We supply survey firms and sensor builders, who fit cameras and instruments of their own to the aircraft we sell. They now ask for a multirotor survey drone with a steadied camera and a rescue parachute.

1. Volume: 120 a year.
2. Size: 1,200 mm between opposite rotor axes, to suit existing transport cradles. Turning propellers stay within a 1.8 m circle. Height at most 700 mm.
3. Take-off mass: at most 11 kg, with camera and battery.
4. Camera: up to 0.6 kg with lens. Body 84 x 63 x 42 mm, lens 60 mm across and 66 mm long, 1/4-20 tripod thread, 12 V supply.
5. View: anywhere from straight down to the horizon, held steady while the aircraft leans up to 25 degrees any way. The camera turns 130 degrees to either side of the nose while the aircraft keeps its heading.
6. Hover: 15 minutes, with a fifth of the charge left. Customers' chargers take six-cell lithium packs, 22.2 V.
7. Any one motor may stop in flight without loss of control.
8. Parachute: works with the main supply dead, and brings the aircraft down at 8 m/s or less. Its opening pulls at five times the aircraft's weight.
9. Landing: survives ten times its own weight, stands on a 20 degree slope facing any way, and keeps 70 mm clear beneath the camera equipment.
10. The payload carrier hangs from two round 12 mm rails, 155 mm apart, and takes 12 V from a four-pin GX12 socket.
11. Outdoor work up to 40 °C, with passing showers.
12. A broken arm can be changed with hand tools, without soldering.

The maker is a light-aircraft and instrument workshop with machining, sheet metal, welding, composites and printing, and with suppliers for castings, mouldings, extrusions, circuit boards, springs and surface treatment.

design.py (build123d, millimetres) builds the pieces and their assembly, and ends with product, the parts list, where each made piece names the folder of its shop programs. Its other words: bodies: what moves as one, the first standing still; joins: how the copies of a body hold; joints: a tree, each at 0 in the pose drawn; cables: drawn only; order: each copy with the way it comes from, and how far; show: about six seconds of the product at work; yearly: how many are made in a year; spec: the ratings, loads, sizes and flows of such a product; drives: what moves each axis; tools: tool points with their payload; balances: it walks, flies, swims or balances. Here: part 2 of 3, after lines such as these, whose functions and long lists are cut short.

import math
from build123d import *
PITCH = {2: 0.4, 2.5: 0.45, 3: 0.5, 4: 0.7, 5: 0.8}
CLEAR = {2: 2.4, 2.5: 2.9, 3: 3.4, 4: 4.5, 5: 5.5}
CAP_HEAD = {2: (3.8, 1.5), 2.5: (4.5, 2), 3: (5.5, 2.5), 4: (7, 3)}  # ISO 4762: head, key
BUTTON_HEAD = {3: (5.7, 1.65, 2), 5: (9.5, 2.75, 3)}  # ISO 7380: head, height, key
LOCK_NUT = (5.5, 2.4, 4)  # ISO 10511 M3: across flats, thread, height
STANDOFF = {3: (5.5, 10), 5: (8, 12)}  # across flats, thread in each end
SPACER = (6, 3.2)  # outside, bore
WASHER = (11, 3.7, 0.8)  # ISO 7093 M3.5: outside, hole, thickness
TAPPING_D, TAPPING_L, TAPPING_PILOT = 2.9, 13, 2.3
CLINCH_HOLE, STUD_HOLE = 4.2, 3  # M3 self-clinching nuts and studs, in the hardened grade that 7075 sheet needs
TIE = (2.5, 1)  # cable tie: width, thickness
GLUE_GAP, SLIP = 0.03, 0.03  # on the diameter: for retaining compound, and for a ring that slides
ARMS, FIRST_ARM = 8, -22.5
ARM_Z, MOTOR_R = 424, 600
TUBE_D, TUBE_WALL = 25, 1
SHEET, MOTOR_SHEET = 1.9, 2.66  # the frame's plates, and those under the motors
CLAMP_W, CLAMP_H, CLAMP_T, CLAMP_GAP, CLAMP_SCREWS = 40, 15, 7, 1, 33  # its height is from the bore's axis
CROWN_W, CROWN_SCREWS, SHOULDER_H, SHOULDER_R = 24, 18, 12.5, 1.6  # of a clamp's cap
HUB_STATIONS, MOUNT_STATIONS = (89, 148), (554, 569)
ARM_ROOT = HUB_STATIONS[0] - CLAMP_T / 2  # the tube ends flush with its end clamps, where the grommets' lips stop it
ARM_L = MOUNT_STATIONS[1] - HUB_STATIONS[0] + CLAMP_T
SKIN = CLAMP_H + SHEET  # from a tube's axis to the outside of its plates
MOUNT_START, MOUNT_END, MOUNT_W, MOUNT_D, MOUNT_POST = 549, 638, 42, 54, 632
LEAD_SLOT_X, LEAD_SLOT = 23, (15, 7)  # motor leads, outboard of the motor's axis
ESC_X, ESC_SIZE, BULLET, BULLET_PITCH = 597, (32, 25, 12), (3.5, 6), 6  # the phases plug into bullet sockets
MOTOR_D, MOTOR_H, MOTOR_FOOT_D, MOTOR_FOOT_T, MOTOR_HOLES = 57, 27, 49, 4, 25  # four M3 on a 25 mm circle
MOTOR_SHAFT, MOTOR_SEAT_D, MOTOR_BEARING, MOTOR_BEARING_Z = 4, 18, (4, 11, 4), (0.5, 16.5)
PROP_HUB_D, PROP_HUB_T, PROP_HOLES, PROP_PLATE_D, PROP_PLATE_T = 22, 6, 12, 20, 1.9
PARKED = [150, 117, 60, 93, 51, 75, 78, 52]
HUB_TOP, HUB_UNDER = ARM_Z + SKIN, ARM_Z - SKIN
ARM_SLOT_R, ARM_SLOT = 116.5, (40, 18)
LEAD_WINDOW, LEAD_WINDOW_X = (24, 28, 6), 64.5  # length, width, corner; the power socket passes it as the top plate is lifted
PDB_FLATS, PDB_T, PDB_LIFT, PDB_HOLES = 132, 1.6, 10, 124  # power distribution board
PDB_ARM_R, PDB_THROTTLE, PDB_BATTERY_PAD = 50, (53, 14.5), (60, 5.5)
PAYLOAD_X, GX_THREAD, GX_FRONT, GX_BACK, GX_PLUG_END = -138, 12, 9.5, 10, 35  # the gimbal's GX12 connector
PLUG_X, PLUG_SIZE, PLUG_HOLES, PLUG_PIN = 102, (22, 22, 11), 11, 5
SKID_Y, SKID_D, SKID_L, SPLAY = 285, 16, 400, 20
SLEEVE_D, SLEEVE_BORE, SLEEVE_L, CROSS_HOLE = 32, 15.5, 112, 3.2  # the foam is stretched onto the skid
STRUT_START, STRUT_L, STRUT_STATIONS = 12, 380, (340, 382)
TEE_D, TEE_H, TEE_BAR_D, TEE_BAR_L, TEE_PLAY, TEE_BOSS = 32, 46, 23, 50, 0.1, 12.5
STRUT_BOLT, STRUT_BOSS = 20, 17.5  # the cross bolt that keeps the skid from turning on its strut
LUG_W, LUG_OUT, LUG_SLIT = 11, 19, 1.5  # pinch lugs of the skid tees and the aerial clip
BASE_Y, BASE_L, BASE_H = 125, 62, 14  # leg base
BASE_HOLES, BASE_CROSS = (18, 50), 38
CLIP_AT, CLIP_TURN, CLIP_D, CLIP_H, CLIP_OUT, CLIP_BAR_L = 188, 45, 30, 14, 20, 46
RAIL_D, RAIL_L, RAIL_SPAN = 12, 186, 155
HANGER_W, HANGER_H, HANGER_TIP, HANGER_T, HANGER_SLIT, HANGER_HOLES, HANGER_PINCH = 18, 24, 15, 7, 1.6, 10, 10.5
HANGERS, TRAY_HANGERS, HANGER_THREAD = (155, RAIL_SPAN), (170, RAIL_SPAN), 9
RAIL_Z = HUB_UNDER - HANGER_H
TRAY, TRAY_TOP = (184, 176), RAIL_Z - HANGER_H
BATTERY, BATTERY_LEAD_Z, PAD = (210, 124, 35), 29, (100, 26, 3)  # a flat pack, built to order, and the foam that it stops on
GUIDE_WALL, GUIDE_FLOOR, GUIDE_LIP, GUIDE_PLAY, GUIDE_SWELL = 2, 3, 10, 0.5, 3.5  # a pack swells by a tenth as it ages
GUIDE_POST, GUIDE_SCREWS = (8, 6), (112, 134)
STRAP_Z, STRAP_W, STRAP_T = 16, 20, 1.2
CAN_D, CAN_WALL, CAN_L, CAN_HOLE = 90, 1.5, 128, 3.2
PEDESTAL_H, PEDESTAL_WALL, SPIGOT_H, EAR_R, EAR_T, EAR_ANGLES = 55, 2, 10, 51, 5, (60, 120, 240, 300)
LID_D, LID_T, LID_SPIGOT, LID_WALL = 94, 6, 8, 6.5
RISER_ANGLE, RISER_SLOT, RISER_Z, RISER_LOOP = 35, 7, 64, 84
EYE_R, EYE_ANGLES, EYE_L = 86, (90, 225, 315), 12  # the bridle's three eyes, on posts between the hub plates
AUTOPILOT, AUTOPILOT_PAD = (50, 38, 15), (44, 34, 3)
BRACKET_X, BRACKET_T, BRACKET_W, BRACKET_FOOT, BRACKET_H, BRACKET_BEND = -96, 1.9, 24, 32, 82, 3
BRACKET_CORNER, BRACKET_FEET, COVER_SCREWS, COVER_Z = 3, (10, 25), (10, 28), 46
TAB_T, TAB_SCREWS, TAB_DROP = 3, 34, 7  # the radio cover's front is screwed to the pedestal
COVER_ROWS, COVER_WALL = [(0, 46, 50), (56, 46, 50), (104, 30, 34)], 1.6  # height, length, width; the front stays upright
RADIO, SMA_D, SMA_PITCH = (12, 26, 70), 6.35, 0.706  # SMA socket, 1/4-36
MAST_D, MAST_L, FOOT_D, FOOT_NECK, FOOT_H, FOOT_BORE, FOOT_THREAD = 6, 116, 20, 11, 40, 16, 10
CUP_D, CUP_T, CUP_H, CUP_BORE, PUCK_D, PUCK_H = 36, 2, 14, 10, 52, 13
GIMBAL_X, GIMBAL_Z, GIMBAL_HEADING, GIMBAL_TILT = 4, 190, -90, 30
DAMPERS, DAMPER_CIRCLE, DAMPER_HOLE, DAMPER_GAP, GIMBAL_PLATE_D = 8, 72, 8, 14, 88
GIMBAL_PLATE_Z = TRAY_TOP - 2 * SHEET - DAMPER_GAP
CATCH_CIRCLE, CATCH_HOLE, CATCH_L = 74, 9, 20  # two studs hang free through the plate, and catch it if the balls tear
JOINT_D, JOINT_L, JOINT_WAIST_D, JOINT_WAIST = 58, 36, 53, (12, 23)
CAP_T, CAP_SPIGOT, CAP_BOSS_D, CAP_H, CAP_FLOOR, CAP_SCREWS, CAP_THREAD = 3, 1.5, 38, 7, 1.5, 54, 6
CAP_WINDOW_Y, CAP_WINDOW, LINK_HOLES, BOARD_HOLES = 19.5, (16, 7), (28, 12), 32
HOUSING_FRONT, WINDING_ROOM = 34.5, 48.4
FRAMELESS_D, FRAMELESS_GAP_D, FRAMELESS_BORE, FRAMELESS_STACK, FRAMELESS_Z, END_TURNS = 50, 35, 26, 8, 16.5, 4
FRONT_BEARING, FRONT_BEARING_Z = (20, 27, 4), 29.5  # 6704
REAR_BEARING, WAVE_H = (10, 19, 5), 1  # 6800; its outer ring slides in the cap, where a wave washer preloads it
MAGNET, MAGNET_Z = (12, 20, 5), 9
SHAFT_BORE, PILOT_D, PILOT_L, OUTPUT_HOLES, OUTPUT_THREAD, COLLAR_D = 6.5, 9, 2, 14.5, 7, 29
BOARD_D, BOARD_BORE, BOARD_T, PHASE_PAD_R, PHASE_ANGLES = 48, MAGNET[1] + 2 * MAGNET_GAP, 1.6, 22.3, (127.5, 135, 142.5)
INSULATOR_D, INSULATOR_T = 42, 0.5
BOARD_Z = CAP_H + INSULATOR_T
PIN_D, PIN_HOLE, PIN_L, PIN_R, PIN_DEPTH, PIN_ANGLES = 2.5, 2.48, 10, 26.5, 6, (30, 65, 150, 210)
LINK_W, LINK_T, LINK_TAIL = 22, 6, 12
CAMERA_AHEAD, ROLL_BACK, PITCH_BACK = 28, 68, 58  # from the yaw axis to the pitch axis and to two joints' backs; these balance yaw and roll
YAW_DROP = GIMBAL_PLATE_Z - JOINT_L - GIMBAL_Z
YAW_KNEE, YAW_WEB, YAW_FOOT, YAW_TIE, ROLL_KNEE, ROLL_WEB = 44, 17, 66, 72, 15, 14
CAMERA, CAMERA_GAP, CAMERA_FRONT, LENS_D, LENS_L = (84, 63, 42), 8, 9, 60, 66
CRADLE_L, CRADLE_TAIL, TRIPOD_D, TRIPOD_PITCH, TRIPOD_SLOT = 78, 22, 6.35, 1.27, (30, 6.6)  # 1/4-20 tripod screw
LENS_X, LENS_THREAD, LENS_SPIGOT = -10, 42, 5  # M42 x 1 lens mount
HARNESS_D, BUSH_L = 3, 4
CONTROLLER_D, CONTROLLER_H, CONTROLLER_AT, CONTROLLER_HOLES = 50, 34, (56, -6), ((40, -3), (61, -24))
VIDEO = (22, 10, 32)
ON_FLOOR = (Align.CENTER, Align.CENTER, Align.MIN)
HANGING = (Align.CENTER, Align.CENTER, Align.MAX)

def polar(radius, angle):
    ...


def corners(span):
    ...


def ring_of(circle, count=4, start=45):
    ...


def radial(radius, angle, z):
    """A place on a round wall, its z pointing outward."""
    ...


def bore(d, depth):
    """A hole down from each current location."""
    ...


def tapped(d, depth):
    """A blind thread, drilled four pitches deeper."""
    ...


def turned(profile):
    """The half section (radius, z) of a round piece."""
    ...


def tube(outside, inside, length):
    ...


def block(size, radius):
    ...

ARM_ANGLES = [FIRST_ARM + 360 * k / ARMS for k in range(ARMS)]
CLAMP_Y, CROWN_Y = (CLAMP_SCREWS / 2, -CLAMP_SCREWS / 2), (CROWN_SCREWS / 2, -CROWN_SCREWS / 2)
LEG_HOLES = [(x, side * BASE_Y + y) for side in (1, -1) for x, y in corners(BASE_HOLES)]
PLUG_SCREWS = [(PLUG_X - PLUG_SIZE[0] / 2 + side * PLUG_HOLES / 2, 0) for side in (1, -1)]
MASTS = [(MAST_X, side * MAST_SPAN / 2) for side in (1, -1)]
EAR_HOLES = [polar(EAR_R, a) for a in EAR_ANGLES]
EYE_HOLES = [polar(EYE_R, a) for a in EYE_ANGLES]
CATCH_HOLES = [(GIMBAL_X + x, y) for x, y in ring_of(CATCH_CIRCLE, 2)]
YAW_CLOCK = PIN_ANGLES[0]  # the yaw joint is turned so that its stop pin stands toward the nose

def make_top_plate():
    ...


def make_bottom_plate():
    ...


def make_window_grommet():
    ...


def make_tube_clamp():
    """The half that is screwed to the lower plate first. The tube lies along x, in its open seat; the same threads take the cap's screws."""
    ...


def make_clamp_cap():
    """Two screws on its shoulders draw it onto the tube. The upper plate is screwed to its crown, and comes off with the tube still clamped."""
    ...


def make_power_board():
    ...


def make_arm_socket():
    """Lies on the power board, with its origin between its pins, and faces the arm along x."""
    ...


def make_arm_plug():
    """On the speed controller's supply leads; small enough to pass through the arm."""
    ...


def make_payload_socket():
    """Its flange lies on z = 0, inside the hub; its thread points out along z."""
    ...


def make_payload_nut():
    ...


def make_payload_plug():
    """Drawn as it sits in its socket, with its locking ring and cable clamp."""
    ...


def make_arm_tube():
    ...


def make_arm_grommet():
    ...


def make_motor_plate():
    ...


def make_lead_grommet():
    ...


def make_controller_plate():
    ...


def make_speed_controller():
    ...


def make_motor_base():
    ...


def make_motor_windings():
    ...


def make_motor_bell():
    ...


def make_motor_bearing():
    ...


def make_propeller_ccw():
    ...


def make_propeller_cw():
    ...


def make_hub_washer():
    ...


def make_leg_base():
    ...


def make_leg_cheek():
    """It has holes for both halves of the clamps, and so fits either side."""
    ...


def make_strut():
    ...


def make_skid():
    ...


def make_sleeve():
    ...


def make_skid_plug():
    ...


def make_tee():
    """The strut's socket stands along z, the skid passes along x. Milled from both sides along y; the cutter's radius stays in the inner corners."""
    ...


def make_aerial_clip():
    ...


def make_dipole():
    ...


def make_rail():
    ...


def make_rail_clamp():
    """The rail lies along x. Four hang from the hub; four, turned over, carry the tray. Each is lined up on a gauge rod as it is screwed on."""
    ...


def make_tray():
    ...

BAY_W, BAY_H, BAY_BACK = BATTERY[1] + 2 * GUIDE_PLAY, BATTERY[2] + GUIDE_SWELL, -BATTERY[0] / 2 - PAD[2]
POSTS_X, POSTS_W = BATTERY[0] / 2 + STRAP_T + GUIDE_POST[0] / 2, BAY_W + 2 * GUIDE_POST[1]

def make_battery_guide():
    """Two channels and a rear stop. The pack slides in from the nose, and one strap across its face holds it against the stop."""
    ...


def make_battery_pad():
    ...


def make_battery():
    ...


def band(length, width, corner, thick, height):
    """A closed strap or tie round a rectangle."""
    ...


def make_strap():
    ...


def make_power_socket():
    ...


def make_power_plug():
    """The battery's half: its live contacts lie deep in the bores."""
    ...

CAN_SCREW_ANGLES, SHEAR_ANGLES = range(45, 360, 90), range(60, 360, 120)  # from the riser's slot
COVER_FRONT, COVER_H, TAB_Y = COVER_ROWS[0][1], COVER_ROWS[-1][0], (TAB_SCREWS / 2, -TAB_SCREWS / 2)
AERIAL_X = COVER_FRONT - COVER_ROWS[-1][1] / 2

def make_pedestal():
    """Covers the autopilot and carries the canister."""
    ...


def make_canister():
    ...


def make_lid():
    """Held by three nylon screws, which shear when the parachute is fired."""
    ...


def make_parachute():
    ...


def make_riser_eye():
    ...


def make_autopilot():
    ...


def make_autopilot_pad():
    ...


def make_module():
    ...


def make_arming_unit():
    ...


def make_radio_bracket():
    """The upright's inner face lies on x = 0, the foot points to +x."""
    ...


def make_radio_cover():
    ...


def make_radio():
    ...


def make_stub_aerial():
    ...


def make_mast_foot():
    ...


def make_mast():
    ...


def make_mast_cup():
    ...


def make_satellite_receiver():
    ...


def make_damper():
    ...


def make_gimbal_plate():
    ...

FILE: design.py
def housing_profiles():
    """Outside from the back to the front, and inside from the back to the lip."""
    r, waist, seat, shoulder = JOINT_D / 2, JOINT_WAIST_D / 2, (FRAMELESS_D + 0.05) / 2, FRAMELESS_Z + FRAMELESS_STACK
    race, lip = (FRONT_BEARING[1] + GLUE_GAP) / 2, FRONT_BEARING_Z + FRONT_BEARING[2]
    outside = [(r, CAP_T), (r, JOINT_WAIST[0]), (waist, JOINT_WAIST[0]), (waist, JOINT_WAIST[1]), (r, JOINT_WAIST[1]), (r, HOUSING_FRONT - 0.4),
               (r - 0.4, HOUSING_FRONT)]
    inside = [(seat + 0.3, CAP_T), (seat, CAP_T + 0.3), (seat, shoulder), (WINDING_ROOM / 2, shoulder), (WINDING_ROOM / 2, FRONT_BEARING_Z),
              (race + 0.4, FRONT_BEARING_Z), (race, FRONT_BEARING_Z + 0.4), (race, lip), (race - 1, lip), (race - 1, HOUSING_FRONT)]
    return outside, inside


def make_joint_housing():
    outside, inside = housing_profiles()
    with BuildPart() as housing:
        revolve(turned(outside + inside[::-1]), Axis.Z)
        with Locations(*[Pos(x, y, CAP_T) * Rot(180, 0, 0) for x, y in ring_of(CAP_SCREWS)]):
            tapped(2, CAP_THREAD)
        with Locations(*[(*polar(PIN_R, a), HOUSING_FRONT) for a in PIN_ANGLES]):
            bore(PIN_HOLE, PIN_DEPTH + 1)
    return housing.part


def cap_profiles():
    r, spigot, race, step = JOINT_D / 2, FRAMELESS_D / 2, (REAR_BEARING[1] + SLIP) / 2, CAP_T + CAP_SPIGOT
    outside = [(r - 0.4, 0), (r, 0.4), (r, CAP_T), (spigot, CAP_T), (spigot, step - 0.3), (spigot - 0.3, step), (CAP_BOSS_D / 2, step), (CAP_BOSS_D / 2, CAP_H)]
    inside = [(race + 0.4, CAP_H), (race, CAP_H - 0.4), (race, CAP_FLOOR), (PILOT_D / 2, CAP_FLOOR), (PILOT_D / 2, 0)]
    return outside, inside


def make_joint_cap():
    outside, inside = cap_profiles()
    with BuildPart() as cap:
        revolve(turned(outside + inside), Axis.Z)
        with Locations((0, 0, CAP_H)):
            with Locations(*ring_of(CAP_SCREWS)):
                bore(CLEAR[2], CAP_H)
            with Locations(*corners(LINK_HOLES)):
                bore(3, CAP_H)
            with Locations(*ring_of(BOARD_HOLES, 2, 0)):
                bore(2, CAP_H)
        with BuildSketch():
            with Locations((0, CAP_WINDOW_Y), (0, -CAP_WINDOW_Y)):
                RectangleRounded(*CAP_WINDOW, 2)  # the board's two bus sockets
        extrude(amount=CAP_H, mode=Mode.SUBTRACT)
    return cap.part


def shaft_profiles():
    """From the rear journal up to the collar, and from the collar on to the pilot."""
    rear, magnet, rotor, front = ((d - GLUE_GAP) / 2 for d in (REAR_BEARING[0], MAGNET[0], FRAMELESS_BORE, FRONT_BEARING[0]))
    pilot, tail, step, collar, end = PILOT_D / 2 - 0.02, CAP_FLOOR + WAVE_H, MAGNET_Z + MAGNET[2], FRAMELESS_Z + FRAMELESS_STACK + 2, JOINT_L + PILOT_L
    shoulder = tail + REAR_BEARING[2]
    back = [(rear - 0.3, tail), (rear, tail + 0.3), (rear, shoulder), (magnet - 0.3, shoulder), (magnet, shoulder + 0.3), (magnet, step),
            (rotor - 0.5, step), (rotor, step + 0.5), (rotor, collar), (COLLAR_D / 2, collar)]
    ahead = [(COLLAR_D / 2, collar + 2), (front + 1, collar + 2), (front + 1, FRONT_BEARING_Z), (front, FRONT_BEARING_Z), (front, JOINT_L - 0.4),
             (front - 0.4, JOINT_L), (pilot, JOINT_L), (pilot, end - 0.3), (pilot - 0.3, end)]
    return back, ahead


def make_joint_shaft():
    back, ahead = shaft_profiles()
    with BuildPart() as shaft:
        revolve(turned([(SHAFT_BORE / 2, back[0][1]), *back, *ahead, (SHAFT_BORE / 2, ahead[-1][1])]), Axis.Z)
        with Locations(*[(x, y, JOINT_L) for x, y in ring_of(OUTPUT_HOLES)]):
            tapped(2.5, OUTPUT_THREAD)
    return shaft.part


def make_joint_board():
    with BuildPart() as board:
        with BuildSketch():
            Circle(BOARD_D / 2)
            Circle(BOARD_BORE / 2, mode=Mode.SUBTRACT)
            with Locations(*ring_of(BOARD_HOLES, 2, 0)):
                Circle(1.1, mode=Mode.SUBTRACT)
        extrude(amount=BOARD_T)
    return board.part


def make_board_insulator():
    """Keeps the board's vias off the cap."""
    with BuildPart() as film:
        with BuildSketch():
            Circle(INSULATOR_D / 2)
            Circle(BOARD_BORE / 2, mode=Mode.SUBTRACT)
            with Locations(*ring_of(BOARD_HOLES, 2, 0)):
                Circle(CLEAR[2] / 2, mode=Mode.SUBTRACT)
            with Locations((0, CAP_WINDOW_Y), (0, -CAP_WINDOW_Y)):
                RectangleRounded(*CAP_WINDOW, 2, mode=Mode.SUBTRACT)
        extrude(amount=INSULATOR_T)
    return film.part


def make_frameless_stack():
    with BuildPart() as stack:
        add(tube(FRAMELESS_D, FRAMELESS_GAP_D, FRAMELESS_STACK))
        with PolarLocations(FRAMELESS_GAP_D / 2, 18):
            Box(2.4, 1.2, FRAMELESS_STACK, align=ON_FLOOR, mode=Mode.SUBTRACT)  # slot mouths
    return stack.part


def make_frameless_windings():
    outside, inside = FRAMELESS_D - 3.2, FRAMELESS_GAP_D + 2.6
    with BuildPart() as windings:
        with Locations((0, 0, -END_TURNS), (0, 0, FRAMELESS_STACK)):
            add(tube(outside, inside, END_TURNS))
        with Locations((0, 0, -END_TURNS), (0, 0, FRAMELESS_STACK + END_TURNS)):
            with PolarLocations((outside + inside) / 4, 18):
                Box(7, 0.8, END_TURNS * 1.5, mode=Mode.SUBTRACT)  # between the coils
    return windings.part


def make_frameless_rotor():
    outside = FRAMELESS_GAP_D - 1.2
    with BuildPart() as rotor:
        with Locations((0, 0, -2)):
            add(tube(outside, FRAMELESS_BORE, FRAMELESS_STACK + 4))
            with PolarLocations(outside / 2, 20):
                Box(4, 0.5, FRAMELESS_STACK + 4, align=ON_FLOOR, mode=Mode.SUBTRACT)  # between the magnets
    return rotor.part


def make_inner_ring(size):
    race = size[0] + 0.32 * (size[1] - size[0])
    with BuildPart() as ring:
        add(tube(race, size[0], size[2]))
        with Locations((0, 0, size[2] / 2)):
            Torus(race / 2 + 0.6, 1.05, mode=Mode.SUBTRACT)  # raceway
    return ring.part


def make_outer_ring(size):
    race = size[0] + 0.32 * (size[1] - size[0])
    with BuildPart() as ring:
        add(tube(size[1], race + 0.2, size[2]))
        with Locations((0, 0, size[2] / 2)):
            Torus(race / 2 + 0.6, 1)
    return ring.part


def make_wave_washer():
    sheet = 0.25
    wave = (WAVE_H - sheet) / 2
    rims = [Edge.make_spline([(*polar(r, a), wave + wave * math.cos(math.radians(3 * a))) for a in range(0, 360, 10)], periodic=True) for r in (7.65, 9.3)]
    with BuildPart() as washer:
        extrude(Face.make_surface_from_curves(*rims), amount=sheet, dir=(0, 0, 1))
    return washer.part


def make_encoder_magnet():
    return tube(MAGNET[1], MAGNET[0], MAGNET[2])


def output_holes():
    """Through a link's pad: the shaft's pilot and four screws."""
    CounterSinkHole(PILOT_D / 2, PILOT_D / 2 + 0.3, LINK_T, 90)
    with Locations(*ring_of(OUTPUT_HOLES)):
        bore(CLEAR[2.5], LINK_T)


def carrier_holes():
    """Through a link's far end: the harness and the next joint's four screws."""
    bore(PILOT_D, LINK_T)
    with Locations(*corners(LINK_HOLES)):
        bore(CLEAR[3], LINK_T)


def knee_link(reach, drop, knee, web, slots, slot):
    """A link's outline: along y = 0 from the driving joint, round a braced knee, and down x = reach."""
    brace = knee + web * math.sqrt(2) - 2 * LINK_T
    with BuildSketch() as outline:
        Polygon((-LINK_TAIL, 0), (-LINK_TAIL, -LINK_T), (reach - LINK_T - brace, -LINK_T), (reach - LINK_T, -LINK_T - brace),
                (reach - LINK_T, -drop), (reach, -drop), (reach, -knee), (reach - knee, 0), align=None)
        ends = [v for v in outline.vertices() if v.X < 1 - LINK_TAIL or v.Y < 1 - drop]
        fillet([v for v in outline.vertices() if v not in ends], 8)
        inward = (knee + web / math.sqrt(2)) / 2
        with Locations(Location((reach - inward, -inward), -45)):
            with GridLocations(slot + 4, 0, slots, 1):
                SlotOverall(slot, web - 6, mode=Mode.SUBTRACT)
    return outline.sketch


ROLL_FACE = ROLL_BACK - JOINT_L + CAMERA_AHEAD  # from the roll joint's output to the pitch axis


def make_yaw_arm():
    with BuildPart() as arm:
        extrude(knee_link(ROLL_BACK + LINK_T, YAW_DROP + YAW_FOOT, YAW_KNEE, YAW_WEB, 2, 29), amount=LINK_W / 2, both=True)
        with Locations(Rot(-90, 0, 0)):
            output_holes()
        with Locations(Plane((ROLL_BACK + LINK_T, -YAW_DROP, 0), (0, 1, 0), (1, 0, 0))):
            carrier_holes()
    return arm.part


def make_roll_arm():
    with BuildPart() as arm:
        extrude(knee_link(PITCH_BACK + LINK_T, ROLL_FACE + 20, ROLL_KNEE, ROLL_WEB, 1, 24), amount=LINK_W / 2, both=True)
        with Locations(Rot(-90, 0, 0)):
            output_holes()
        with Locations(Plane((PITCH_BACK + LINK_T, -ROLL_FACE, 0), (0, 1, 0), (1, 0, 0))):
            carrier_holes()
        with Locations(*[Location((x, y, -LINK_W / 2), (180, 0, 0)) for x, y in CONTROLLER_HOLES]):
            tapped(2.5, OUTPUT_THREAD)
    return arm.part


def make_gimbal_controller():
    """It stands on the roll arm's knee, and is drawn with the arm's y reversed."""
    with BuildPart() as case:
        Cylinder(CONTROLLER_D / 2, CONTROLLER_H, align=ON_FLOOR)
        fillet(case.edges().group_by(Axis.Z)[-1], 3)
        with Locations(*[(x - CONTROLLER_AT[0], CONTROLLER_AT[1] - y, CONTROLLER_H) for x, y in CONTROLLER_HOLES]):
            CounterBoreHole(CLEAR[2.5] / 2, 2.6, CONTROLLER_H - LINK_T)
    return case.part


def make_harness_bush(inside):
    with BuildPart() as bush:
        add(tube(PILOT_D * 1.03, inside, BUSH_L))
        fillet(bush.edges().filter_by(GeomType.CIRCLE).filter_by(lambda e: e.radius < PILOT_D / 2), 0.8)
    return bush.part


CRADLE_SEAT, TRIPOD_Y = CAMERA[1] / 2, LINK_T + CAMERA_GAP + CAMERA[0] / 2


def make_cradle():
    under = CRADLE_SEAT + LINK_T
    with BuildPart() as cradle:
        with BuildSketch() as outline:
            Polygon((-CRADLE_TAIL, 0), (-CRADLE_TAIL, -LINK_T), (CRADLE_SEAT, -LINK_T), (CRADLE_SEAT, -CRADLE_L), (under, -CRADLE_L), (under, 0), align=None)
            fillet(outline.vertices().sort_by_distance((CRADLE_SEAT, -LINK_T, 0))[0], 7)
            fillet(outline.vertices().sort_by_distance((under, 0, 0))[0], 10)
        extrude(amount=LINK_W / 2, both=True)
        with Locations(Rot(-90, 0, 0)):
            output_holes()
        with BuildSketch(Plane((under, -TRIPOD_Y, 0), (0, 1, 0), (1, 0, 0))):
            SlotOverall(*TRIPOD_SLOT)  # this camera balances the roll axis in its middle; another is slid along it
        extrude(amount=-LINK_T, mode=Mode.SUBTRACT)
    return cradle.part


def make_camera():
    """The lens looks along z; y is up; the origin lies over the tripod socket, level with the lens."""
    width, height, depth = CAMERA
    with BuildPart() as camera:
        with Locations((0, 0, CAMERA_FRONT)):
            Box(width, height, depth, align=HANGING)
        fillet(camera.edges().filter_by(Axis.Y), 5)
        with Locations((0, 0, CAMERA_FRONT - depth)):
            Box(64, 46, 1.2, mode=Mode.SUBTRACT)  # screen
        with Locations(Location((width / 2 - 14, height / 2, -4), (-90, 0, 0))):
            Cylinder(6, 2.5, align=ON_FLOOR)  # shutter button
        with Locations((LENS_X, height / 2, -14)):
            Box(20, 6, 20)  # trigger shoe
        with Locations(Location((0, -height / 2, 0), (90, 0, 0))):
            bore(TRIPOD_D, 6)
        with Locations((LENS_X, 0, CAMERA_FRONT)):
            bore(LENS_THREAD, LENS_SPIGOT + 3)
    return camera.part


def make_lens():
    r = LENS_D / 2
    with BuildPart() as lens:
        revolve(turned([(0, 0), (r - 1, 0), (r - 1, 12), (r, 13), (r, 36), (r - 1.5, 37), (r - 1.5, 44), (r, 45), (r, LENS_L), (r - 3, LENS_L),
                        (r - 9, LENS_L - 8), (10, LENS_L - 6), (0, LENS_L - 5.5)]), Axis.Z)
        Cylinder(LENS_THREAD / 2, LENS_SPIGOT, align=HANGING)
    return lens.part


def make_tripod_screw():
    with BuildPart() as screw:
        Cylinder(7, 4, align=ON_FLOOR)
        chamfer(screw.edges().group_by(Axis.Z)[-1], 0.6)
        Cylinder(TRIPOD_D / 2, LINK_T + 4.5, align=HANGING)
        with Locations((0, 0, 4)):
            Box(14, 1.6, 1.8, align=HANGING, mode=Mode.SUBTRACT)
    return screw.part


def make_gyro_module():
    return block((11, 16, 4), 1.5)


def make_video_transmitter():
    with BuildPart() as case:
        Box(*VIDEO, align=ON_FLOOR)
        fillet(case.edges().filter_by(Axis.Y), 2)
        Cylinder(SMA_D / 2, 6, align=HANGING)
    return case.part


def make_video_aerial():
    with BuildPart() as aerial:
        revolve(turned([(SMA_D / 2, 0), (4.5, 0), (4.5, 8), (2.5, 9), (2.5, 16), (0, 16), (0, 6.5), (SMA_D / 2, 6.5)]), Axis.Z)
        with Locations((0, 0, 28)):
            Cylinder(16, 26)
        fillet(aerial.edges().filter_by(GeomType.CIRCLE).filter_by(lambda e: e.radius > 15), 11)
    return aerial.part


# ---------------------------------------------------------------- standard parts


def shank(d, length):
    return [(0, -length), (d * 0.38, -length), (d / 2, d * 0.12 - length), (d / 2, 0)]


def make_cap_screw(d, length):
    head, key = CAP_HEAD[d]
    with BuildPart() as screw:
        revolve(turned([*shank(d, length), (head / 2, 0), (head / 2, d * 0.9), (head / 2 - d * 0.08, d), (0, d)]), Axis.Z)
        with BuildSketch(Plane.XY.offset(d)):
            RegularPolygon(key / 2, 6, major_radius=False)
        extrude(amount=-d * 0.55, mode=Mode.SUBTRACT)
    return screw.part


def make_button_screw(d, length):
    head, height, key = BUTTON_HEAD[d]
    with BuildPart() as screw:
        revolve(turned([*shank(d, length), (head / 2, 0), (head / 2, height * 0.15), (head * 0.4, height * 0.6), (head * 0.23, height), (0, height)]), Axis.Z)
        with BuildSketch(Plane.XY.offset(height)):
            RegularPolygon(key / 2, 6, major_radius=False)
        extrude(amount=-height * 2 / 3, mode=Mode.SUBTRACT)
    return screw.part


def make_clinch_stud(length):
    with BuildPart() as stud:
        Cylinder(STUD_HOLE / 2, length, align=ON_FLOOR)
        chamfer(stud.edges().group_by(Axis.Z)[-1], 0.35)
    return stud.part


def make_pan_screw(d, length, head, height, point=0.0):
    with BuildPart() as screw:
        tip = [(0, -length), (0.3, -length), (d / 2, point - length), (d / 2, 0)] if point else shank(d, length)
        revolve(turned([*tip, (head / 2, 0), (head / 2, height * 0.58), (head / 3, height), (0, height)]), Axis.Z)
        with Locations((0, 0, height)):
            Box(d, 0.7, height / 2, align=HANGING, mode=Mode.SUBTRACT)
            Box(0.7, d, height / 2, align=HANGING, mode=Mode.SUBTRACT)
    return screw.part


def make_lock_nut():
    flats, thread, height = LOCK_NUT
    with BuildPart() as nut:
        with BuildSketch():
            RegularPolygon(flats / 2, 6, major_radius=False)
        extrude(amount=thread)
        Cylinder(flats * 0.46, height, align=ON_FLOOR)
        Cylinder(1.5, height, align=ON_FLOOR, mode=Mode.SUBTRACT)
    return nut.part


def make_clinch_nut():
    with BuildPart() as nut:
        Cylinder(3.15, 1.5, align=ON_FLOOR)
        Cylinder(CLINCH_HOLE / 2, 0.9, align=HANGING)
        Cylinder(1.5, 3, mode=Mode.SUBTRACT)
    return nut.part


def make_standoff(d, length):
    flats, depth = STANDOFF[d]
    with BuildPart() as standoff:
        with BuildSketch():
            RegularPolygon(flats / 2, 6, major_radius=False)
        extrude(amount=length)
        with Locations(Pos(0, 0, length), Rot(180, 0, 0)):
            bore(d, depth)
    return standoff.part


def make_spacer(length):
    return tube(*SPACER, length)


def make_washer():
    return tube(*WASHER)


def make_cable_tie(rod, lead):
    """Round a rod and a lead that lies half a millimetre off it, toward +x."""
    (width, thick), reach = TIE, (rod + lead) / 2 + 0.5
    angle = math.degrees(math.acos((rod - lead) / 2 / reach))
    with BuildPart() as tie:
        with BuildSketch():
            for grow, mode in ((thick, Mode.ADD), (0, Mode.SUBTRACT)):
                (x0, y0), (x1, y1) = polar(rod / 2 + grow, angle), polar(lead / 2 + grow, angle)
                with BuildLine():
                    ThreePointArc((x0, y0), (-rod / 2 - grow, 0), (x0, -y0))
                    Line((x0, -y0), (reach + x1, -y1))
                    ThreePointArc((reach + x1, -y1), (reach + lead / 2 + grow, 0), (reach + x1, y1))
                    Line((reach + x1, y1), (x0, y0))
                make_face(mode=mode)
        extrude(amount=width / 2, both=True)
        with Locations((-rod / 2 - 2, 0, 0)):
            Box(3.6, 5, 4.7)
    return tie.part


def make_link_tie():
    """Round the yaw arm's upright and the harness that lies beside it."""
    width, thick = TIE
    with BuildPart() as tie:
        add(band(LINK_T, LINK_W + HARNESS_D, 0.1, thick, width))
        with Locations((LINK_T / 2 + 2, 0, 0)):
            Box(3.6, 5, 4.7)
    return tie.part


def make_stop_pin():
    with BuildPart() as pin:
        Cylinder(PIN_D / 2, PIN_L, align=ON_FLOOR)
        chamfer(pin.edges().filter_by(GeomType.CIRCLE), 0.25)
    return pin.part


# ---------------------------------------------------------------- places

OVER, ALONG_X = Rot(180, 0, 0), Rot(0, 90, 0)
TOP, UNDER = Pos(0, 0, HUB_TOP), Pos(0, 0, HUB_UNDER)
ARM = [Pos(0, 0, ARM_Z) * Rot(0, 0, a) for a in ARM_ANGLES]
MOTOR_SEAT = CLAMP_H + MOTOR_SHEET
MOTOR = [arm * Pos(MOTOR_R, 0, MOTOR_SEAT) for arm in ARM]
BELL = [motor * Rot(0, 0, parked - a) for motor, parked, a in zip(MOTOR, PARKED, ARM_ANGLES)]
SIDE = [Rot(0, 0, 0), Rot(0, 0, 180)]
LEG = [side * Pos(0, SKID_Y, SLEEVE_D / 2) * Rot(SPLAY, 0, 0) for side in SIDE]
BASE = [side * Pos(0, BASE_Y, HUB_UNDER) for side in SIDE]
CLIP = LEG[0] * Pos(0, 0, CLIP_AT) * Rot(0, 0, CLIP_TURN)
CLAMP = [arm * Pos(r, 0, 0) for arm in ARM for r in (*HUB_STATIONS, *MOUNT_STATIONS)] + [leg * Pos(0, 0, s) * ALONG_X for leg in LEG for s in STRUT_STATIONS]
POST = [arm * Pos(MOUNT_POST, y, 0) for arm in ARM for y in CLAMP_Y]
CROSS = [base * Pos(0, y, -BASE_H / 2) * ALONG_X for base in BASE for y in (BASE_CROSS / 2, -BASE_CROSS / 2)]
LEG_POST = [Pos(x, y, ARM_Z) for x, y in LEG_HOLES]
CLAMP_BOLT = [clamp * Pos(0, y, 0) for clamp in CLAMP for y in CLAMP_Y]
CROWN_BOLT, POST_BOLT = ([place * Pos(0, 0, MOTOR_SEAT if math.hypot(place.position.X, place.position.Y) > MOUNT_START else SKIN) for place in places]
                         for places in ([clamp * Pos(0, y, 0) for clamp in CLAMP for y in CROWN_Y], POST + LEG_POST))
PINCH = [leg * Pos(LUG_OUT, 0, TEE_H - 7) * Rot(-90, 0, 0) for leg in LEG] + [CLIP * Pos(0, LUG_OUT, 0) * ALONG_X]
HANGER = [Pos(x, y, RAIL_Z) * SIDE[y < 0] for x, y in corners(HANGERS)] + [Pos(x, y, RAIL_Z) * SIDE[y < 0] * Rot(0, 180, 0) for x, y in corners(TRAY_HANGERS)]
PDB = UNDER * Pos(0, 0, SHEET + PDB_LIFT)
ARM_SOCKET = [PDB * Rot(0, 0, a) * Pos(PDB_ARM_R, 0, PDB_T) for a in ARM_ANGLES]
PAYLOAD = UNDER * Pos(PAYLOAD_X, 0, SHEET) * OVER
BAY = Pos(0, 0, TRAY_TOP)
CAN = TOP * Pos(0, 0, PEDESTAL_H) * Rot(0, 0, RISER_ANGLE)
BRACKET = TOP * Pos(BRACKET_X, 0, 0)
COVER = BRACKET * Pos(0, 0, COVER_Z)
MAST = [TOP * Pos(x, y, 0) for x, y in MASTS]
CUP_Z = FOOT_H - FOOT_BORE + MAST_L - CUP_BORE
MAST_TIE, LEG_TIES = CUP_Z + CUP_H - 50, (100, 45)
EYE = [TOP * Rot(0, 0, a - 90) * Pos(0, EYE_R, 0) for a in EYE_ANGLES]
RECEIVER, TRIGGER, ARMING = (TOP * Rot(0, 0, ARM_ANGLES[k]) * Pos(ARM_SLOT_R, 0, 0) for k in (2, 3, 5))
EARS = [TOP * Pos(x, y, 0) for x, y in EAR_HOLES]
FEET = [BRACKET * Pos(x, 0, 0) for x in BRACKET_FEET]
SOCKET = [TOP * Pos(x, y, 0) for x, y in PLUG_SCREWS]

CATCH = [Pos(x, y, TRAY_TOP - SHEET) * OVER for x, y in CATCH_HOLES]
GIMBAL = Pos(GIMBAL_X, 0, GIMBAL_Z) * Rot(0, 0, GIMBAL_HEADING + 90)  # on the yaw axis at the roll axis's height; +y is its rear
JOINT = [Pos(GIMBAL_X, 0, GIMBAL_PLATE_Z) * Rot(0, 0, YAW_CLOCK) * OVER,
         GIMBAL * Plane((0, ROLL_BACK, 0), (0, 0, 1), (0, -1, 0)).location,
         GIMBAL * Plane((-PITCH_BACK, -CAMERA_AHEAD, 0), (0, 1, 0), (1, 0, 0)).location]
LINK = [GIMBAL * Plane((0, 0, YAW_DROP), (0, 1, 0), (1, 0, 0)).location,
        GIMBAL * Plane((0, ROLL_BACK - JOINT_L, 0), (-1, 0, 0), (0, 0, -1)).location,
        GIMBAL * Pos(JOINT_L - PITCH_BACK, -CAMERA_AHEAD, 0) * Rot(-GIMBAL_TILT, 0, 90)]
SHAFT = [link * Rot(90, 0, 0) * Pos(0, 0, -JOINT_L) for link in LINK]
PINS = [(0, PIN_ANGLES[0]), (1, PIN_ANGLES[0]), (1, PIN_ANGLES[2]), (2, PIN_ANGLES[1]), (2, PIN_ANGLES[3])]
CAMERA_AT = LINK[2] * Plane((0, -TRIPOD_Y, 0), (0, -1, 0), (0, 0, -1)).location
GYRO = SHAFT[2] * Pos(5.5 - CRADLE_TAIL, 0, JOINT_L + LINK_T)
CONTROLLER = LINK[1] * Pos(*CONTROLLER_AT, -LINK_W / 2) * OVER
GRIP_Z = [CAP_FLOOR - k * BUSH_L for k in (1, 2, 2)]  # the harness is gripped where it enters each shaft, so that no twist reaches its plugs
BUSH = [place * Pos(0, 0, CAP_FLOOR - BUSH_L) for place in JOINT[1:]] + [place * Pos(0, 0, JOINT_L + PILOT_L) for place in SHAFT]
LINK_TIE = LINK[0] * Pos(ROLL_BACK + LINK_T / 2, -YAW_TIE, -HARNESS_D / 2) * Rot(90, 0, 0)
TRANSMITTER = GIMBAL * Pos(0, ROLL_BACK - VIDEO[1] / 2, -YAW_FOOT)

if __name__ == "__main__":
    clamp, clamp_cap, tube_arm, rail_clamp = make_tube_clamp(), make_clamp_cap(), make_arm_tube(), make_rail_clamp()
    motor_plate, controller_plate, controller = make_motor_plate(), make_controller_plate(), make_speed_controller()
    motor_base, windings, bell, motor_bearing = make_motor_base(), make_motor_windings(), make_motor_bell(), make_motor_bearing()
    ccw, cw, prop_plate = make_propeller_ccw(), make_propeller_cw(), make_hub_washer()
    leg_base, cheek, strut, skid, tee, sleeve, skid_plug = make_leg_base(), make_leg_cheek(), make_strut(), make_skid(), make_tee(), make_sleeve(), make_skid_plug()
    rail, damper, arm_socket, arm_plug, eye, insulator = make_rail(), make_damper(), make_arm_socket(), make_arm_plug(), make_riser_eye(), make_board_insulator()
    foot, mast, cup, puck = make_mast_foot(), make_mast(), make_mast_cup(), make_satellite_receiver()
    housing, cap, shaft, board = make_joint_housing(), make_joint_cap(), make_joint_shaft(), make_joint_board()
    stack, coils, rotor, magnet, wave, pin = make_frameless_stack(), make_frameless_windings(), make_frameless_rotor(), make_encoder_magnet(), make_wave_washer(), make_stop_pin()
    front_inner, front_outer, rear_inner, rear_outer = (make(size) for size in (FRONT_BEARING, REAR_BEARING) for make in (make_inner_ring, make_outer_ring))
    m3 = {length: make_cap_screw(3, length) for length in (10, 12, 16, 30, 40)}
    button, m5x10 = {length: make_button_screw(3, length) for length in (6, 8, 12, 16, 20, 25)}, make_button_screw(5, 10)
    m2x8, m25x12, m4x10 = make_cap_screw(2, 8), make_cap_screw(2.5, 12), make_cap_screw(4, 10)
    tapping, shear = make_pan_screw(TAPPING_D, TAPPING_L, 5.5, 2.4, 2.3), make_pan_screw(2.5, 8, 5, 2.1)
    nut, clinch_nut, stud, catch_washer = make_lock_nut(), make_clinch_nut(), make_clinch_stud(30), make_washer()
    post, board_post, eye_post, catch_spacer = make_standoff(3, 2 * CLAMP_H), make_standoff(3, PDB_LIFT), make_standoff(5, 2 * CLAMP_H), make_spacer(CATCH_L)
    grommet, lead_grommet, bush, grip = make_arm_grommet(), make_lead_grommet(), make_harness_bush(SHAFT_BORE), make_harness_bush(HARNESS_D)
    mast_tie, leg_tie = make_cable_tie(MAST_D, 3), make_cable_tie(TUBE_D, 2)
    upright = Plane.YZ.location

    assembly = Compound(children=[
        UNDER * make_bottom_plate(),  # Bottom plate-1
        TOP * Pos(0, 0, -SHEET) * make_top_plate(),  # Top plate-1
        TOP * Pos(LEAD_WINDOW_X, 0, -SHEET) * make_window_grommet(),  # Window grommet-1
        *[place * OVER * clamp for place in CLAMP],  # Tube clamp
        *[place * clamp_cap for place in CLAMP],  # Clamp cap
        *[place * Pos(0, 0, SHOULDER_H) * button[20] for place in CLAMP_BOLT],  # Clamp screw, thread lock
        *[place * Pos(0, 0, -SKIN) * OVER * button[8] for place in CLAMP_BOLT + POST],  # Lower plate screw, thread lock
        *[place * button[6] for place in CROWN_BOLT],  # Upper plate screw, thread lock
        *[arm * Pos(ARM_ROOT, 0, 0) * ALONG_X * tube_arm for arm in ARM],  # Arm tube
        *[arm * Pos(r, 0, 0) * end * ALONG_X * grommet for arm in ARM for r, end in ((ARM_ROOT + ARM_L, SIDE[0]), (ARM_ROOT, SIDE[1]))],  # Arm grommet
        *[place * Pos(0, 0, -MOTOR_SHEET) * motor_plate for place in MOTOR],  # Motor plate
        *[place * Pos(LEAD_SLOT_X, 0, -MOTOR_SHEET) * lead_grommet for place in MOTOR],  # Motor lead grommet
        *[arm * Pos(MOTOR_R, 0, -SKIN) * controller_plate for arm in ARM],  # Controller plate
        *[place * Pos(0, 0, -CLAMP_H) * post for place in POST + LEG_POST],  # Stand-off
        *[place * button[8] for place in POST_BOLT],  # Stand-off screw, thread lock
        *[arm * Pos(ESC_X, 0, -CLAMP_H) * controller for arm in ARM],  # Speed controller
        *[place * motor_base for place in MOTOR],  # Motor base
        *[place * windings for place in MOTOR],  # Motor windings
        *[place * Pos(0, 0, z) * motor_bearing for place in MOTOR for z in MOTOR_BEARING_Z],  # Motor bearing
        *[place * bell for place in BELL],  # Motor bell
        *[place * Pos(x, y, -MOTOR_SHEET) * OVER * button[6] for place in MOTOR for x, y in ring_of(MOTOR_HOLES)],  # Motor screw, thread lock
        *[place * Pos(0, 0, MOTOR_H) * ccw for place in BELL[0::2]],  # Propeller CCW
        *[place * Pos(0, 0, MOTOR_H) * cw for place in BELL[1::2]],  # Propeller CW
        *[place * Pos(0, 0, MOTOR_H + PROP_HUB_T) * prop_plate for place in BELL],  # Hub washer

        *[place * Pos(x, y, MOTOR_H + PROP_HUB_T + PROP_PLATE_T) * m3[12] for place in BELL for x, y in ring_of(PROP_HOLES, 2, 0)],  # Hub screw, thread lock
        PDB * make_power_board(),  # Power board-1
        *[UNDER * Pos(x, y, SHEET) * board_post for x, y in ring_of(PDB_HOLES)],  # Board stand-off
        *[UNDER * Pos(x, y, 0) * OVER * button[6] for x, y in ring_of(PDB_HOLES)],  # Power board screw, thread lock
        *[PDB * Pos(x, y, PDB_T) * button[6] for x, y in ring_of(PDB_HOLES)],  # Power board screw, thread lock
        *[place * arm_socket for place in ARM_SOCKET],  # Arm socket
        *[place * arm_plug for place in ARM_SOCKET],  # Arm plug
        PAYLOAD * make_payload_socket(),  # Payload socket-1
        PAYLOAD * Pos(0, 0, SHEET) * make_payload_nut(),  # Payload socket nut-1
        PAYLOAD * make_payload_plug(),  # Payload plug-1
        *[place * leg_base for place in BASE],  # Leg base
        *[place * Pos(x, 0, 0) * upright * cheek for place in BASE for x in (-SKIN, CLAMP_H)],  # Leg cheek
        *[UNDER * Pos(x, y, -BASE_H) * OVER * button[25] for x, y in LEG_HOLES],  # Leg screw, thread lock
        *[place * Pos(0, 0, SKIN) * m3[40] for place in CROSS],  # Frame screw
        *[place * Pos(0, 0, -SKIN) * OVER * nut for place in CROSS],  # Frame nut
        *[leg * Pos(0, 0, STRUT_START) * strut for leg in LEG],  # Leg strut
        *[leg * tee for leg in LEG],  # Skid tee
        *[leg * Pos(-SKID_L / 2, 0, 0) * ALONG_X * skid for leg in LEG],  # Skid
        *[leg * end * Pos(SKID_L / 2 - SLEEVE_L, 0, 0) * ALONG_X * sleeve for leg in LEG for end in SIDE],  # Skid sleeve
        *[leg * end * Pos(SKID_L / 2, 0, 0) * ALONG_X * skid_plug for leg in LEG for end in SIDE],  # Skid plug
        *[leg * Rot(-90, 0, 0) * Pos(0, 0, TEE_BOSS) * m3[30] for leg in LEG],  # Skid screw
        *[leg * Rot(90, 0, 0) * Pos(0, 0, TEE_BOSS) * nut for leg in LEG],  # Skid nut
        *[leg * Pos(0, STRUT_BOSS, STRUT_BOLT) * Rot(-90, 0, 0) * m3[40] for leg in LEG],  # Strut screw
        *[leg * Pos(0, -STRUT_BOSS, STRUT_BOLT) * Rot(90, 0, 0) * nut for leg in LEG],  # Strut nut
        *[CLIP * Pos(0, 0, z) * Rot(0, 0, -90) * leg_tie for z in LEG_TIES],  # Leg cable tie
        CLIP * make_aerial_clip(),  # Aerial clip-1
        CLIP * Pos(0, -CLIP_OUT, 0) * ALONG_X * make_dipole(),  # Control aerial-1
        *[place * Pos(0, 0, LUG_W / 2) * m3[16] for place in PINCH],  # Pinch screw
        *[place * OVER * Pos(0, 0, LUG_W / 2) * nut for place in PINCH],  # Pinch nut
        *[place * rail_clamp for place in HANGER],  # Rail clamp
        *[place * Pos(0, y, HANGER_H + SHEET) * m3[10] for place in HANGER for y in (HANGER_HOLES / 2, -HANGER_HOLES / 2)],  # Hanger screw, thread lock
        *[place * Pos(0, HANGER_W / 2, -HANGER_PINCH) * Rot(-90, 0, 0) * m3[16] for place in HANGER],  # Rail screw, thread lock
        *[side * Pos(-RAIL_L / 2, RAIL_SPAN / 2, RAIL_Z) * ALONG_X * rail for side in SIDE],  # Payload rail
        Pos(0, 0, TRAY_TOP - SHEET) * make_tray(),  # Battery tray-1
        BAY * make_battery_guide(),  # Battery guide-1
        *[BAY * Pos(x, y, -SHEET) * OVER * tapping for x, y in corners(GUIDE_SCREWS)],  # Guide screw
        BAY * Pos(BAY_BACK, 0, GUIDE_FLOOR + BATTERY[2] / 2) * upright * make_battery_pad(),  # Battery pad-1
        BAY * Pos(0, 0, GUIDE_FLOOR) * make_battery(),  # Battery-1
        BAY * Pos(POSTS_X, 0, STRAP_Z) * make_strap(),  # Battery strap-1
        TOP * Pos(PLUG_X - PLUG_SIZE[0] / 2, 0, 0) * make_power_socket(),  # Power socket-1
        TOP * Pos(PLUG_X + PLUG_SIZE[0] / 2, 0, 0) * make_power_plug(),  # Power plug-1
        *[place * Pos(0, 0, PLUG_SIZE[2]) * button[16] for place in SOCKET],  # Socket screw, nylon patch
        TOP * make_autopilot_pad(),  # Autopilot pad-1
        TOP * Pos(0, 0, AUTOPILOT_PAD[2]) * make_autopilot(),  # Autopilot-1
        TOP * make_pedestal(),  # Pedestal-1
        BRACKET * make_radio_bracket(),  # Radio bracket-1
        *[place * Pos(0, 0, EAR_T) * m3[10] for place in EARS],  # Pedestal screw, nylon patch
        *[place * Pos(0, 0, -SHEET) * OVER * clinch_nut for place in EARS + SOCKET],  # Clinch nut
        *[place * Pos(0, 0, BRACKET_T) * m3[10] for place in FEET],  # Deck screw
        *[place * Pos(0, 0, -SHEET) * OVER * nut for place in FEET],  # Deck nut
        CAN * make_canister(),  # Canister-1
        CAN * Pos(0, 0, SPIGOT_H) * make_parachute(),  # Parachute-1
        CAN * Pos(0, 0, CAN_L) * make_lid(),  # Canister lid-1
        *[CAN * radial(CAN_D / 2, a, SPIGOT_H / 2) * tapping for a in CAN_SCREW_ANGLES],  # Cover screw
        *[COVER * radial(BRACKET_T, 180, z) * tapping for z in COVER_SCREWS],  # Cover screw
        *[COVER * Pos(COVER_FRONT - TAB_T, y, -TAB_DROP) * Rot(0, -90, 0) * tapping for y in TAB_Y],  # Cover screw
        *[CAN * radial(CAN_D / 2, a, CAN_L - LID_SPIGOT / 2) * shear for a in SHEAR_ANGLES],  # Shear screw
        *[place * eye for place in EYE],  # Riser eye
        *[UNDER * Pos(x, y, SHEET) * eye_post for x, y in EYE_HOLES],  # Eye post
        *[UNDER * Pos(x, y, 0) * OVER * m5x10 for x, y in EYE_HOLES],  # Eye screw, thread lock
        TRIGGER * make_module(),  # Parachute trigger-1
        COVER * make_radio_cover(),  # Radio cover-1
        COVER * Pos(AERIAL_X, 0, COVER_H - COVER_WALL) * make_radio(),  # Telemetry radio-1
        COVER * Pos(AERIAL_X, 0, COVER_H) * make_stub_aerial(),  # Telemetry aerial-1
        RECEIVER * make_module(),  # Control receiver-1
        ARMING * make_arming_unit(),  # Arming switch-1
        *[place * foot for place in MAST],  # Mast foot
        *[place * Pos(0, 0, -SHEET) * OVER * m4x10 for place in MAST],  # Mast screw, thread lock
        *[place * Pos(0, 0, FOOT_H - FOOT_BORE) * mast for place in MAST],  # Mast
        *[place * Pos(0, 0, CUP_Z) * cup for place in MAST],  # Mast cup
        *[place * Pos(0, 0, CUP_Z + CUP_H) * puck for place in MAST],  # Satellite receiver
        *[place * Pos(0, 0, MAST_TIE) * mast_tie for place in MAST],  # Mast cable tie
        *[Pos(GIMBAL_X + x, y, GIMBAL_PLATE_Z + SHEET) * damper for x, y in ring_of(DAMPER_CIRCLE, DAMPERS, FIRST_ARM)],  # Damping ball
        Pos(GIMBAL_X, 0, GIMBAL_PLATE_Z) * make_gimbal_plate(),  # Gimbal plate-1
        *[place * Pos(0, 0, -SHEET) * stud for place in CATCH],  # Catch stud
        *[place * catch_spacer for place in CATCH],  # Catch spacer
        *[place * Pos(0, 0, CATCH_L) * catch_washer for place in CATCH],  # Catch washer
        *[place * Pos(0, 0, CATCH_L + WASHER[2]) * nut for place in CATCH],  # Catch nut
        *[JOINT[0] * Pos(x, y, -SHEET) * OVER * button[8] for x, y in corners(LINK_HOLES)],  # Yaw screw, thread lock
        *[place * Pos(x, y, -LINK_T) * OVER * button[12] for place in JOINT[1:] for x, y in corners(LINK_HOLES)],  # Link screw, thread lock
        *[place * housing for place in JOINT],  # Joint housing
        *[place * cap for place in JOINT],  # Joint cap
        *[place * Pos(x, y, 0) * OVER * m2x8 for place in JOINT for x, y in ring_of(CAP_SCREWS)],  # Cap screw, thread lock
        *[place * Pos(0, 0, CAP_H) * insulator for place in JOINT],  # Board insulator
        *[place * Pos(0, 0, BOARD_Z) * board for place in JOINT],  # Joint driver and encoder board
        *[place * Pos(x, y, BOARD_Z + BOARD_T) * m2x8 for place in JOINT for x, y in ring_of(BOARD_HOLES, 2, 0)],  # Board screw, thread lock
        *[place * Pos(0, 0, FRAMELESS_Z) * stack for place in JOINT],  # Gimbal stator
        *[place * Pos(0, 0, FRAMELESS_Z) * coils for place in JOINT],  # Gimbal windings
        *[place * Pos(0, 0, FRONT_BEARING_Z) * front_outer for place in JOINT],  # Output bearing outer ring
        *[place * Pos(0, 0, CAP_FLOOR + WAVE_H) * rear_outer for place in JOINT],  # Rear bearing outer ring
        *[place * Pos(0, 0, CAP_FLOOR) * wave for place in JOINT],  # Wave washer
        *[JOINT[j] * Pos(*polar(PIN_R, a), HOUSING_FRONT - PIN_DEPTH) * pin for j, a in PINS],  # Stop pin
        *[place * shaft for place in SHAFT],  # Joint shaft
        *[place * Pos(0, 0, FRAMELESS_Z) * rotor for place in SHAFT],  # Gimbal rotor
        *[place * Pos(0, 0, MAGNET_Z) * magnet for place in SHAFT],  # Encoder magnet
        *[place * Pos(0, 0, FRONT_BEARING_Z) * front_inner for place in SHAFT],  # Output bearing inner ring
        *[place * Pos(0, 0, CAP_FLOOR + WAVE_H) * rear_inner for place in SHAFT],  # Rear bearing inner ring
        *[place * Pos(x, y, JOINT_L + LINK_T) * m25x12 for place in SHAFT for x, y in ring_of(OUTPUT_HOLES)],  # Output screw, thread lock
        LINK[0] * make_yaw_arm(),  # Yaw arm-1
        LINK[1] * make_roll_arm(),  # Roll arm-1
        LINK[2] * make_cradle(),  # Camera cradle-1
        *[place * bush for place in BUSH],  # Harness bush
        *[place * Pos(0, 0, z) * grip for place, z in zip(JOINT, GRIP_Z)],  # Harness grip
        LINK_TIE * make_link_tie(),  # Harness tie-1
        CONTROLLER * make_gimbal_controller(),  # Gimbal controller-1
        *[LINK[1] * Pos(x, y, -LINK_W / 2 - LINK_T) * OVER * m25x12 for x, y in CONTROLLER_HOLES],  # Controller screw, nylon patch
        CAMERA_AT * make_camera(),  # Camera-1
        CAMERA_AT * Pos(LENS_X, 0, CAMERA_FRONT) * make_lens(),  # Camera lens-1
        CAMERA_AT * Pos(0, -CRADLE_SEAT - LINK_T, 0) * Rot(90, 0, 0) * make_tripod_screw(),  # Tripod screw-1
        GYRO * make_gyro_module(),  # Gyro module-1
        TRANSMITTER * make_video_transmitter(),  # Video transmitter-1
        TRANSMITTER * OVER * make_video_aerial(),  # Video aerial-1
    ])


# ---------------------------------------------------------------- product


def copies(name, *numbers):
    return [f"{name}-{n}" for n in numbers]


def batch(name, k, size):
    """The k-th run of so many copies."""
    return copies(name, *range(k * size + 1, (k + 1) * size + 1))


def point(place, x=0, y=0, z=0):
    return [round(v, 3) for v in (place * Pos(x, y, z)).position]


def way(place, x, y, z):
    return [round(v, 6) for v in ((place * Pos(x, y, z)).position - place.position).normalized()]


def put(names, side=(0, 0, 1), travel=50, place=Pos()):
    return {"put": [names] if isinstance(names, str) else names, "from": way(place, *side), "travel": travel}


def cable(d, finish, *stops):
    """Each stop: body, place, point and heading in that place."""
    return {"d": d, "finish": finish, "through": [[body, point(place, *at), way(place, *heading)] for body, place, at, heading in stops]}


def run(place, *stops, body="frame"):
    return [(body, place, at, heading) for at, heading in stops]


def made(folder, material, finish):
    return {"folder": folder, "material": material, "finish": finish}


def bought(name, material, finish, grams, **more):
    return {"bought": name, "material": material, "finish": finish, "grams": grams, **more}


def thread(d, start, end, pitch=None, male=False):
    return {"male": male, "d": d, "pitch": pitch or PITCH[d], "from": list(start), "to": list(end)}


def standoff(d, length, grams):
    flats, depth = STANDOFF[d]
    ends = [thread(d, (0, 0, 0), (0, 0, depth)), thread(d, (0, 0, length), (0, 0, length - depth))]
    return bought(f"aluminium hexagon stand-off M{d} x {length}, {flats} across flats, tapped both ends", "aluminium", BLACK, grams, threads=ends[:1 + (depth < length)])


UP, DOWN, OUT, IN, LEFT, RIGHT = (0, 0, 1), (0, 0, -1), (1, 0, 0), (-1, 0, 0), (0, 1, 0), (0, -1, 0)
ALUMINIUM, HARD_ALUMINIUM = "aluminium 6061-T6", "aluminium 7075-T6"
BLACK, BRONZE, BLACK_METAL, DARK, YELLOW = "black anodised", "#4a4036 anodised", "blackened steel", "#262628 plastic", "#e0a526 plastic"
OUTRUNNER = "brushless outrunner motor 5010, 360 KV, 25.2 V, 30 A, shaft 4"
FRAMELESS = "frameless torque motor 50 x 8, bore 26, 0.25 N m, gimbal winding 0.8 A"
AXES = ["gimbal yaw", "gimbal roll", "gimbal pitch"]
GIMBAL_BODIES = ["frame", "yaw link", "roll link", "pitch link"]

PIECES = {
    "Bottom plate": made("bottom_plate", HARD_ALUMINIUM, BLACK),
    "Top plate": made("top_plate", HARD_ALUMINIUM, BRONZE),
    "Motor plate": made("motor_plate", ALUMINIUM, BLACK),
    "Controller plate": made("controller_plate", HARD_ALUMINIUM, BLACK),
    "Leg cheek": made("leg_cheek", HARD_ALUMINIUM, BLACK),
    "Battery tray": made("battery_tray", HARD_ALUMINIUM, BLACK),
    "Gimbal plate": made("gimbal_plate", HARD_ALUMINIUM, BLACK),
    "Leg strut": made("leg_strut", HARD_ALUMINIUM, BLACK),
    "Skid": made("skid", HARD_ALUMINIUM, BLACK),
    "Payload rail": made("payload_rail", ALUMINIUM, BLACK),
    "Tube clamp": made("tube_clamp", ALUMINIUM, BLACK),
    "Clamp cap": made("clamp_cap", ALUMINIUM, BLACK),
    "Rail clamp": made("rail_clamp", ALUMINIUM, BLACK),
    "Leg base": made("leg_base", ALUMINIUM, BLACK),
    "Skid tee": made("skid_tee", ALUMINIUM, BLACK),
    "Skid sleeve": made("skid_sleeve", "foam", "#e3303f plastic"),
    "Hub washer": made("hub_washer", ALUMINIUM, "aluminium"),
    "Aerial clip": made("aerial_clip", "PA12", "#c0283a plastic"),
    "Battery guide": made("battery_guide", "PA12", DARK),
    "Battery pad": made("battery_pad", "foam", "black foam"),
    "Autopilot pad": made("autopilot_pad", "foam", "black foam"),
    "Pedestal": made("pedestal", "PA12", DARK),
    "Canister": made("canister", ALUMINIUM, "polished aluminium"),
    "Canister lid": made("canister_lid", "acetal (POM)", "#e6dfc6 plastic"),
    "Radio bracket": made("radio_bracket", "aluminium 5052-H32", "aluminium"),
    "Radio cover": made("radio_cover", "PA12", DARK),
    "Mast foot": made("mast_foot", ALUMINIUM, BLACK),
    "Mast": made("mast", HARD_ALUMINIUM, "aluminium"),
    "Mast cup": made("mast_cup", ALUMINIUM, BLACK),
    "Joint housing": made("joint_housing", ALUMINIUM, BLACK),
    "Joint cap": made("joint_cap", ALUMINIUM, BLACK),
    "Board insulator": made("board_insulator", "PET", "white plastic"),
    "Joint shaft": made("joint_shaft", HARD_ALUMINIUM, "aluminium"),
    "Yaw arm": made("yaw_arm", ALUMINIUM, BLACK),
    "Roll arm": made("roll_arm", ALUMINIUM, BLACK),
    "Camera cradle": made("camera_cradle", ALUMINIUM, BLACK),
    "Power board": made("power_board", "FR4", "black"),
    "Joint driver and encoder board": made("joint_board", "FR4", "green"),
    "Arm tube": bought(f"carbon fibre tube {TUBE_D} x {TUBE_D - 2 * TUBE_WALL} x {ARM_L}", "carbon fibre", DARK, 57),
    "Propeller CCW": bought("carbon fibre propeller 16 x 5.5 inch, balanced, anticlockwise", "carbon fibre", "#57524e plastic", 30),
    "Propeller CW": bought("carbon fibre propeller 16 x 5.5 inch, balanced, clockwise", "carbon fibre", "#57524e plastic", 30),
    "Motor base": bought(OUTRUNNER, "aluminium 7075", BLACK, 21, threads=[thread(3, (x, y, 0), (x, y, MOTOR_FOOT_T)) for x, y in ring_of(MOTOR_HOLES)]),
    "Motor windings": bought(OUTRUNNER, "copper on silicon steel", "copper", 75),
    "Motor bearing": bought(OUTRUNNER, "bearing steel", "steel", 1.8),
    "Motor bell": bought(OUTRUNNER, "aluminium and steel", "chrome", 78, threads=[thread(3, (x, y, MOTOR_H), (x, y, MOTOR_H - 5)) for x, y in ring_of(PROP_HOLES, 2, 0)]),
    "Speed controller": bought("three-phase brushless speed controller 40 A, 6S, with plugged leads and phase sockets", "aluminium and circuit board", BLACK, 32),
    "Battery": bought("lithium polymer battery 6S 22.2 V 16 Ah 25C, with balance protection and thermistor", "lithium polymer cells", DARK, 1950),
    "Battery strap": bought("hook-and-loop strap 20 x 400", "fabric", "black fabric", 6, flexible=True),
    "Power socket": bought("anti-spark battery socket, 120 A, 200 A briefly", "PA6", YELLOW, 11),
    "Power plug": bought("anti-spark battery plug, 120 A, 200 A briefly", "PA6", YELLOW, 11),
    "Arm socket": bought("XT60PW board socket, 30 A, 60 A briefly", "PA6", YELLOW, 3.4),
    "Arm plug": bought("XT60 cable plug, 30 A, 60 A briefly", "PA6", YELLOW, 3.4),
    "Payload socket": bought("GX12 panel socket, 4 pins, 5 A", "zinc alloy", "nickel", 6.5, threads=[thread(GX_THREAD, (0, 0, 0), (0, 0, GX_FRONT), 1, True)]),
    "Payload socket nut": bought("GX12 panel nut M12 x 1", "brass", "nickel", 0.9, threads=[thread(GX_THREAD, (0, 0, 0), (0, 0, 2), 1)]),
    "Payload plug": bought("GX12 cable plug, 4 pins, 5 A", "zinc alloy", BLACK_METAL, 12.6, threads=[thread(GX_THREAD, (0, 0, 4.5), (0, 0, GX_FRONT), 1)]),
    "Autopilot": bought("flight controller with gyros, accelerometers and barometer, two supply inputs, 5 V 2.5 W", "ABS", DARK, 38),
    "Satellite receiver": bought("GNSS receiver with compass, 5 V 0.3 W", "ASA", "#77777a plastic", 28),
    "Control receiver": bought("2.4 GHz control receiver, 16 channels, 5 V 0.5 W", "ABS", DARK, 13),
    "Control aerial": bought("2.4 GHz sleeve dipole aerial 7 x 100", "TPE", "#e8d9a0 plastic", 6),
    "Arming switch": bought("arming switch and buzzer unit, 5 V 0.2 W", "aluminium", "aluminium", 16),
    "Telemetry radio": bought("915 MHz telemetry radio, 5 V 1 W", "ABS", DARK, 24, threads=[thread(SMA_D, (0, 0, 0), (0, 0, COVER_WALL + 6), SMA_PITCH, True)]),
    "Telemetry aerial": bought("915 MHz stub aerial, SMA", "TPE", DARK, 5, threads=[thread(SMA_D, (0, 0, 0), (0, 0, 7), SMA_PITCH)]),
    "Parachute": bought("packed rescue parachute 4 m2 with gas generator and three-leg bridle", "nylon", "#e8641e plastic", 230),
    "Parachute trigger": bought("parachute trigger with fall and tilt sensor and its own protected cell, 5 V 0.3 W", "ABS", DARK, 18),
    "Riser eye": bought("collared eye bolt M5 x 12, stainless A2, with nylon patch", "stainless steel 304", BLACK_METAL, 11, threads=[thread(5, (0, 0, -EYE_L), (0, 0, 0), male=True)]),
    "Eye post": standoff(5, 2 * CLAMP_H, 3.2),
    "Catch spacer": bought("aluminium round spacer M3 x 20, plain, outside 6", "aluminium", BLACK, 1.09),
    "Catch washer": bought("large or penny washer ISO7093 M3.5, 11 x 0.8, zinc steel", "mild steel", "zinc steel", 0.53),
    "Stop pin": bought("hardened dowel pin 2.5 m6 x 10, steel, ISO 8734", "hardened steel, 60 HRC", "ground steel", 0.39),
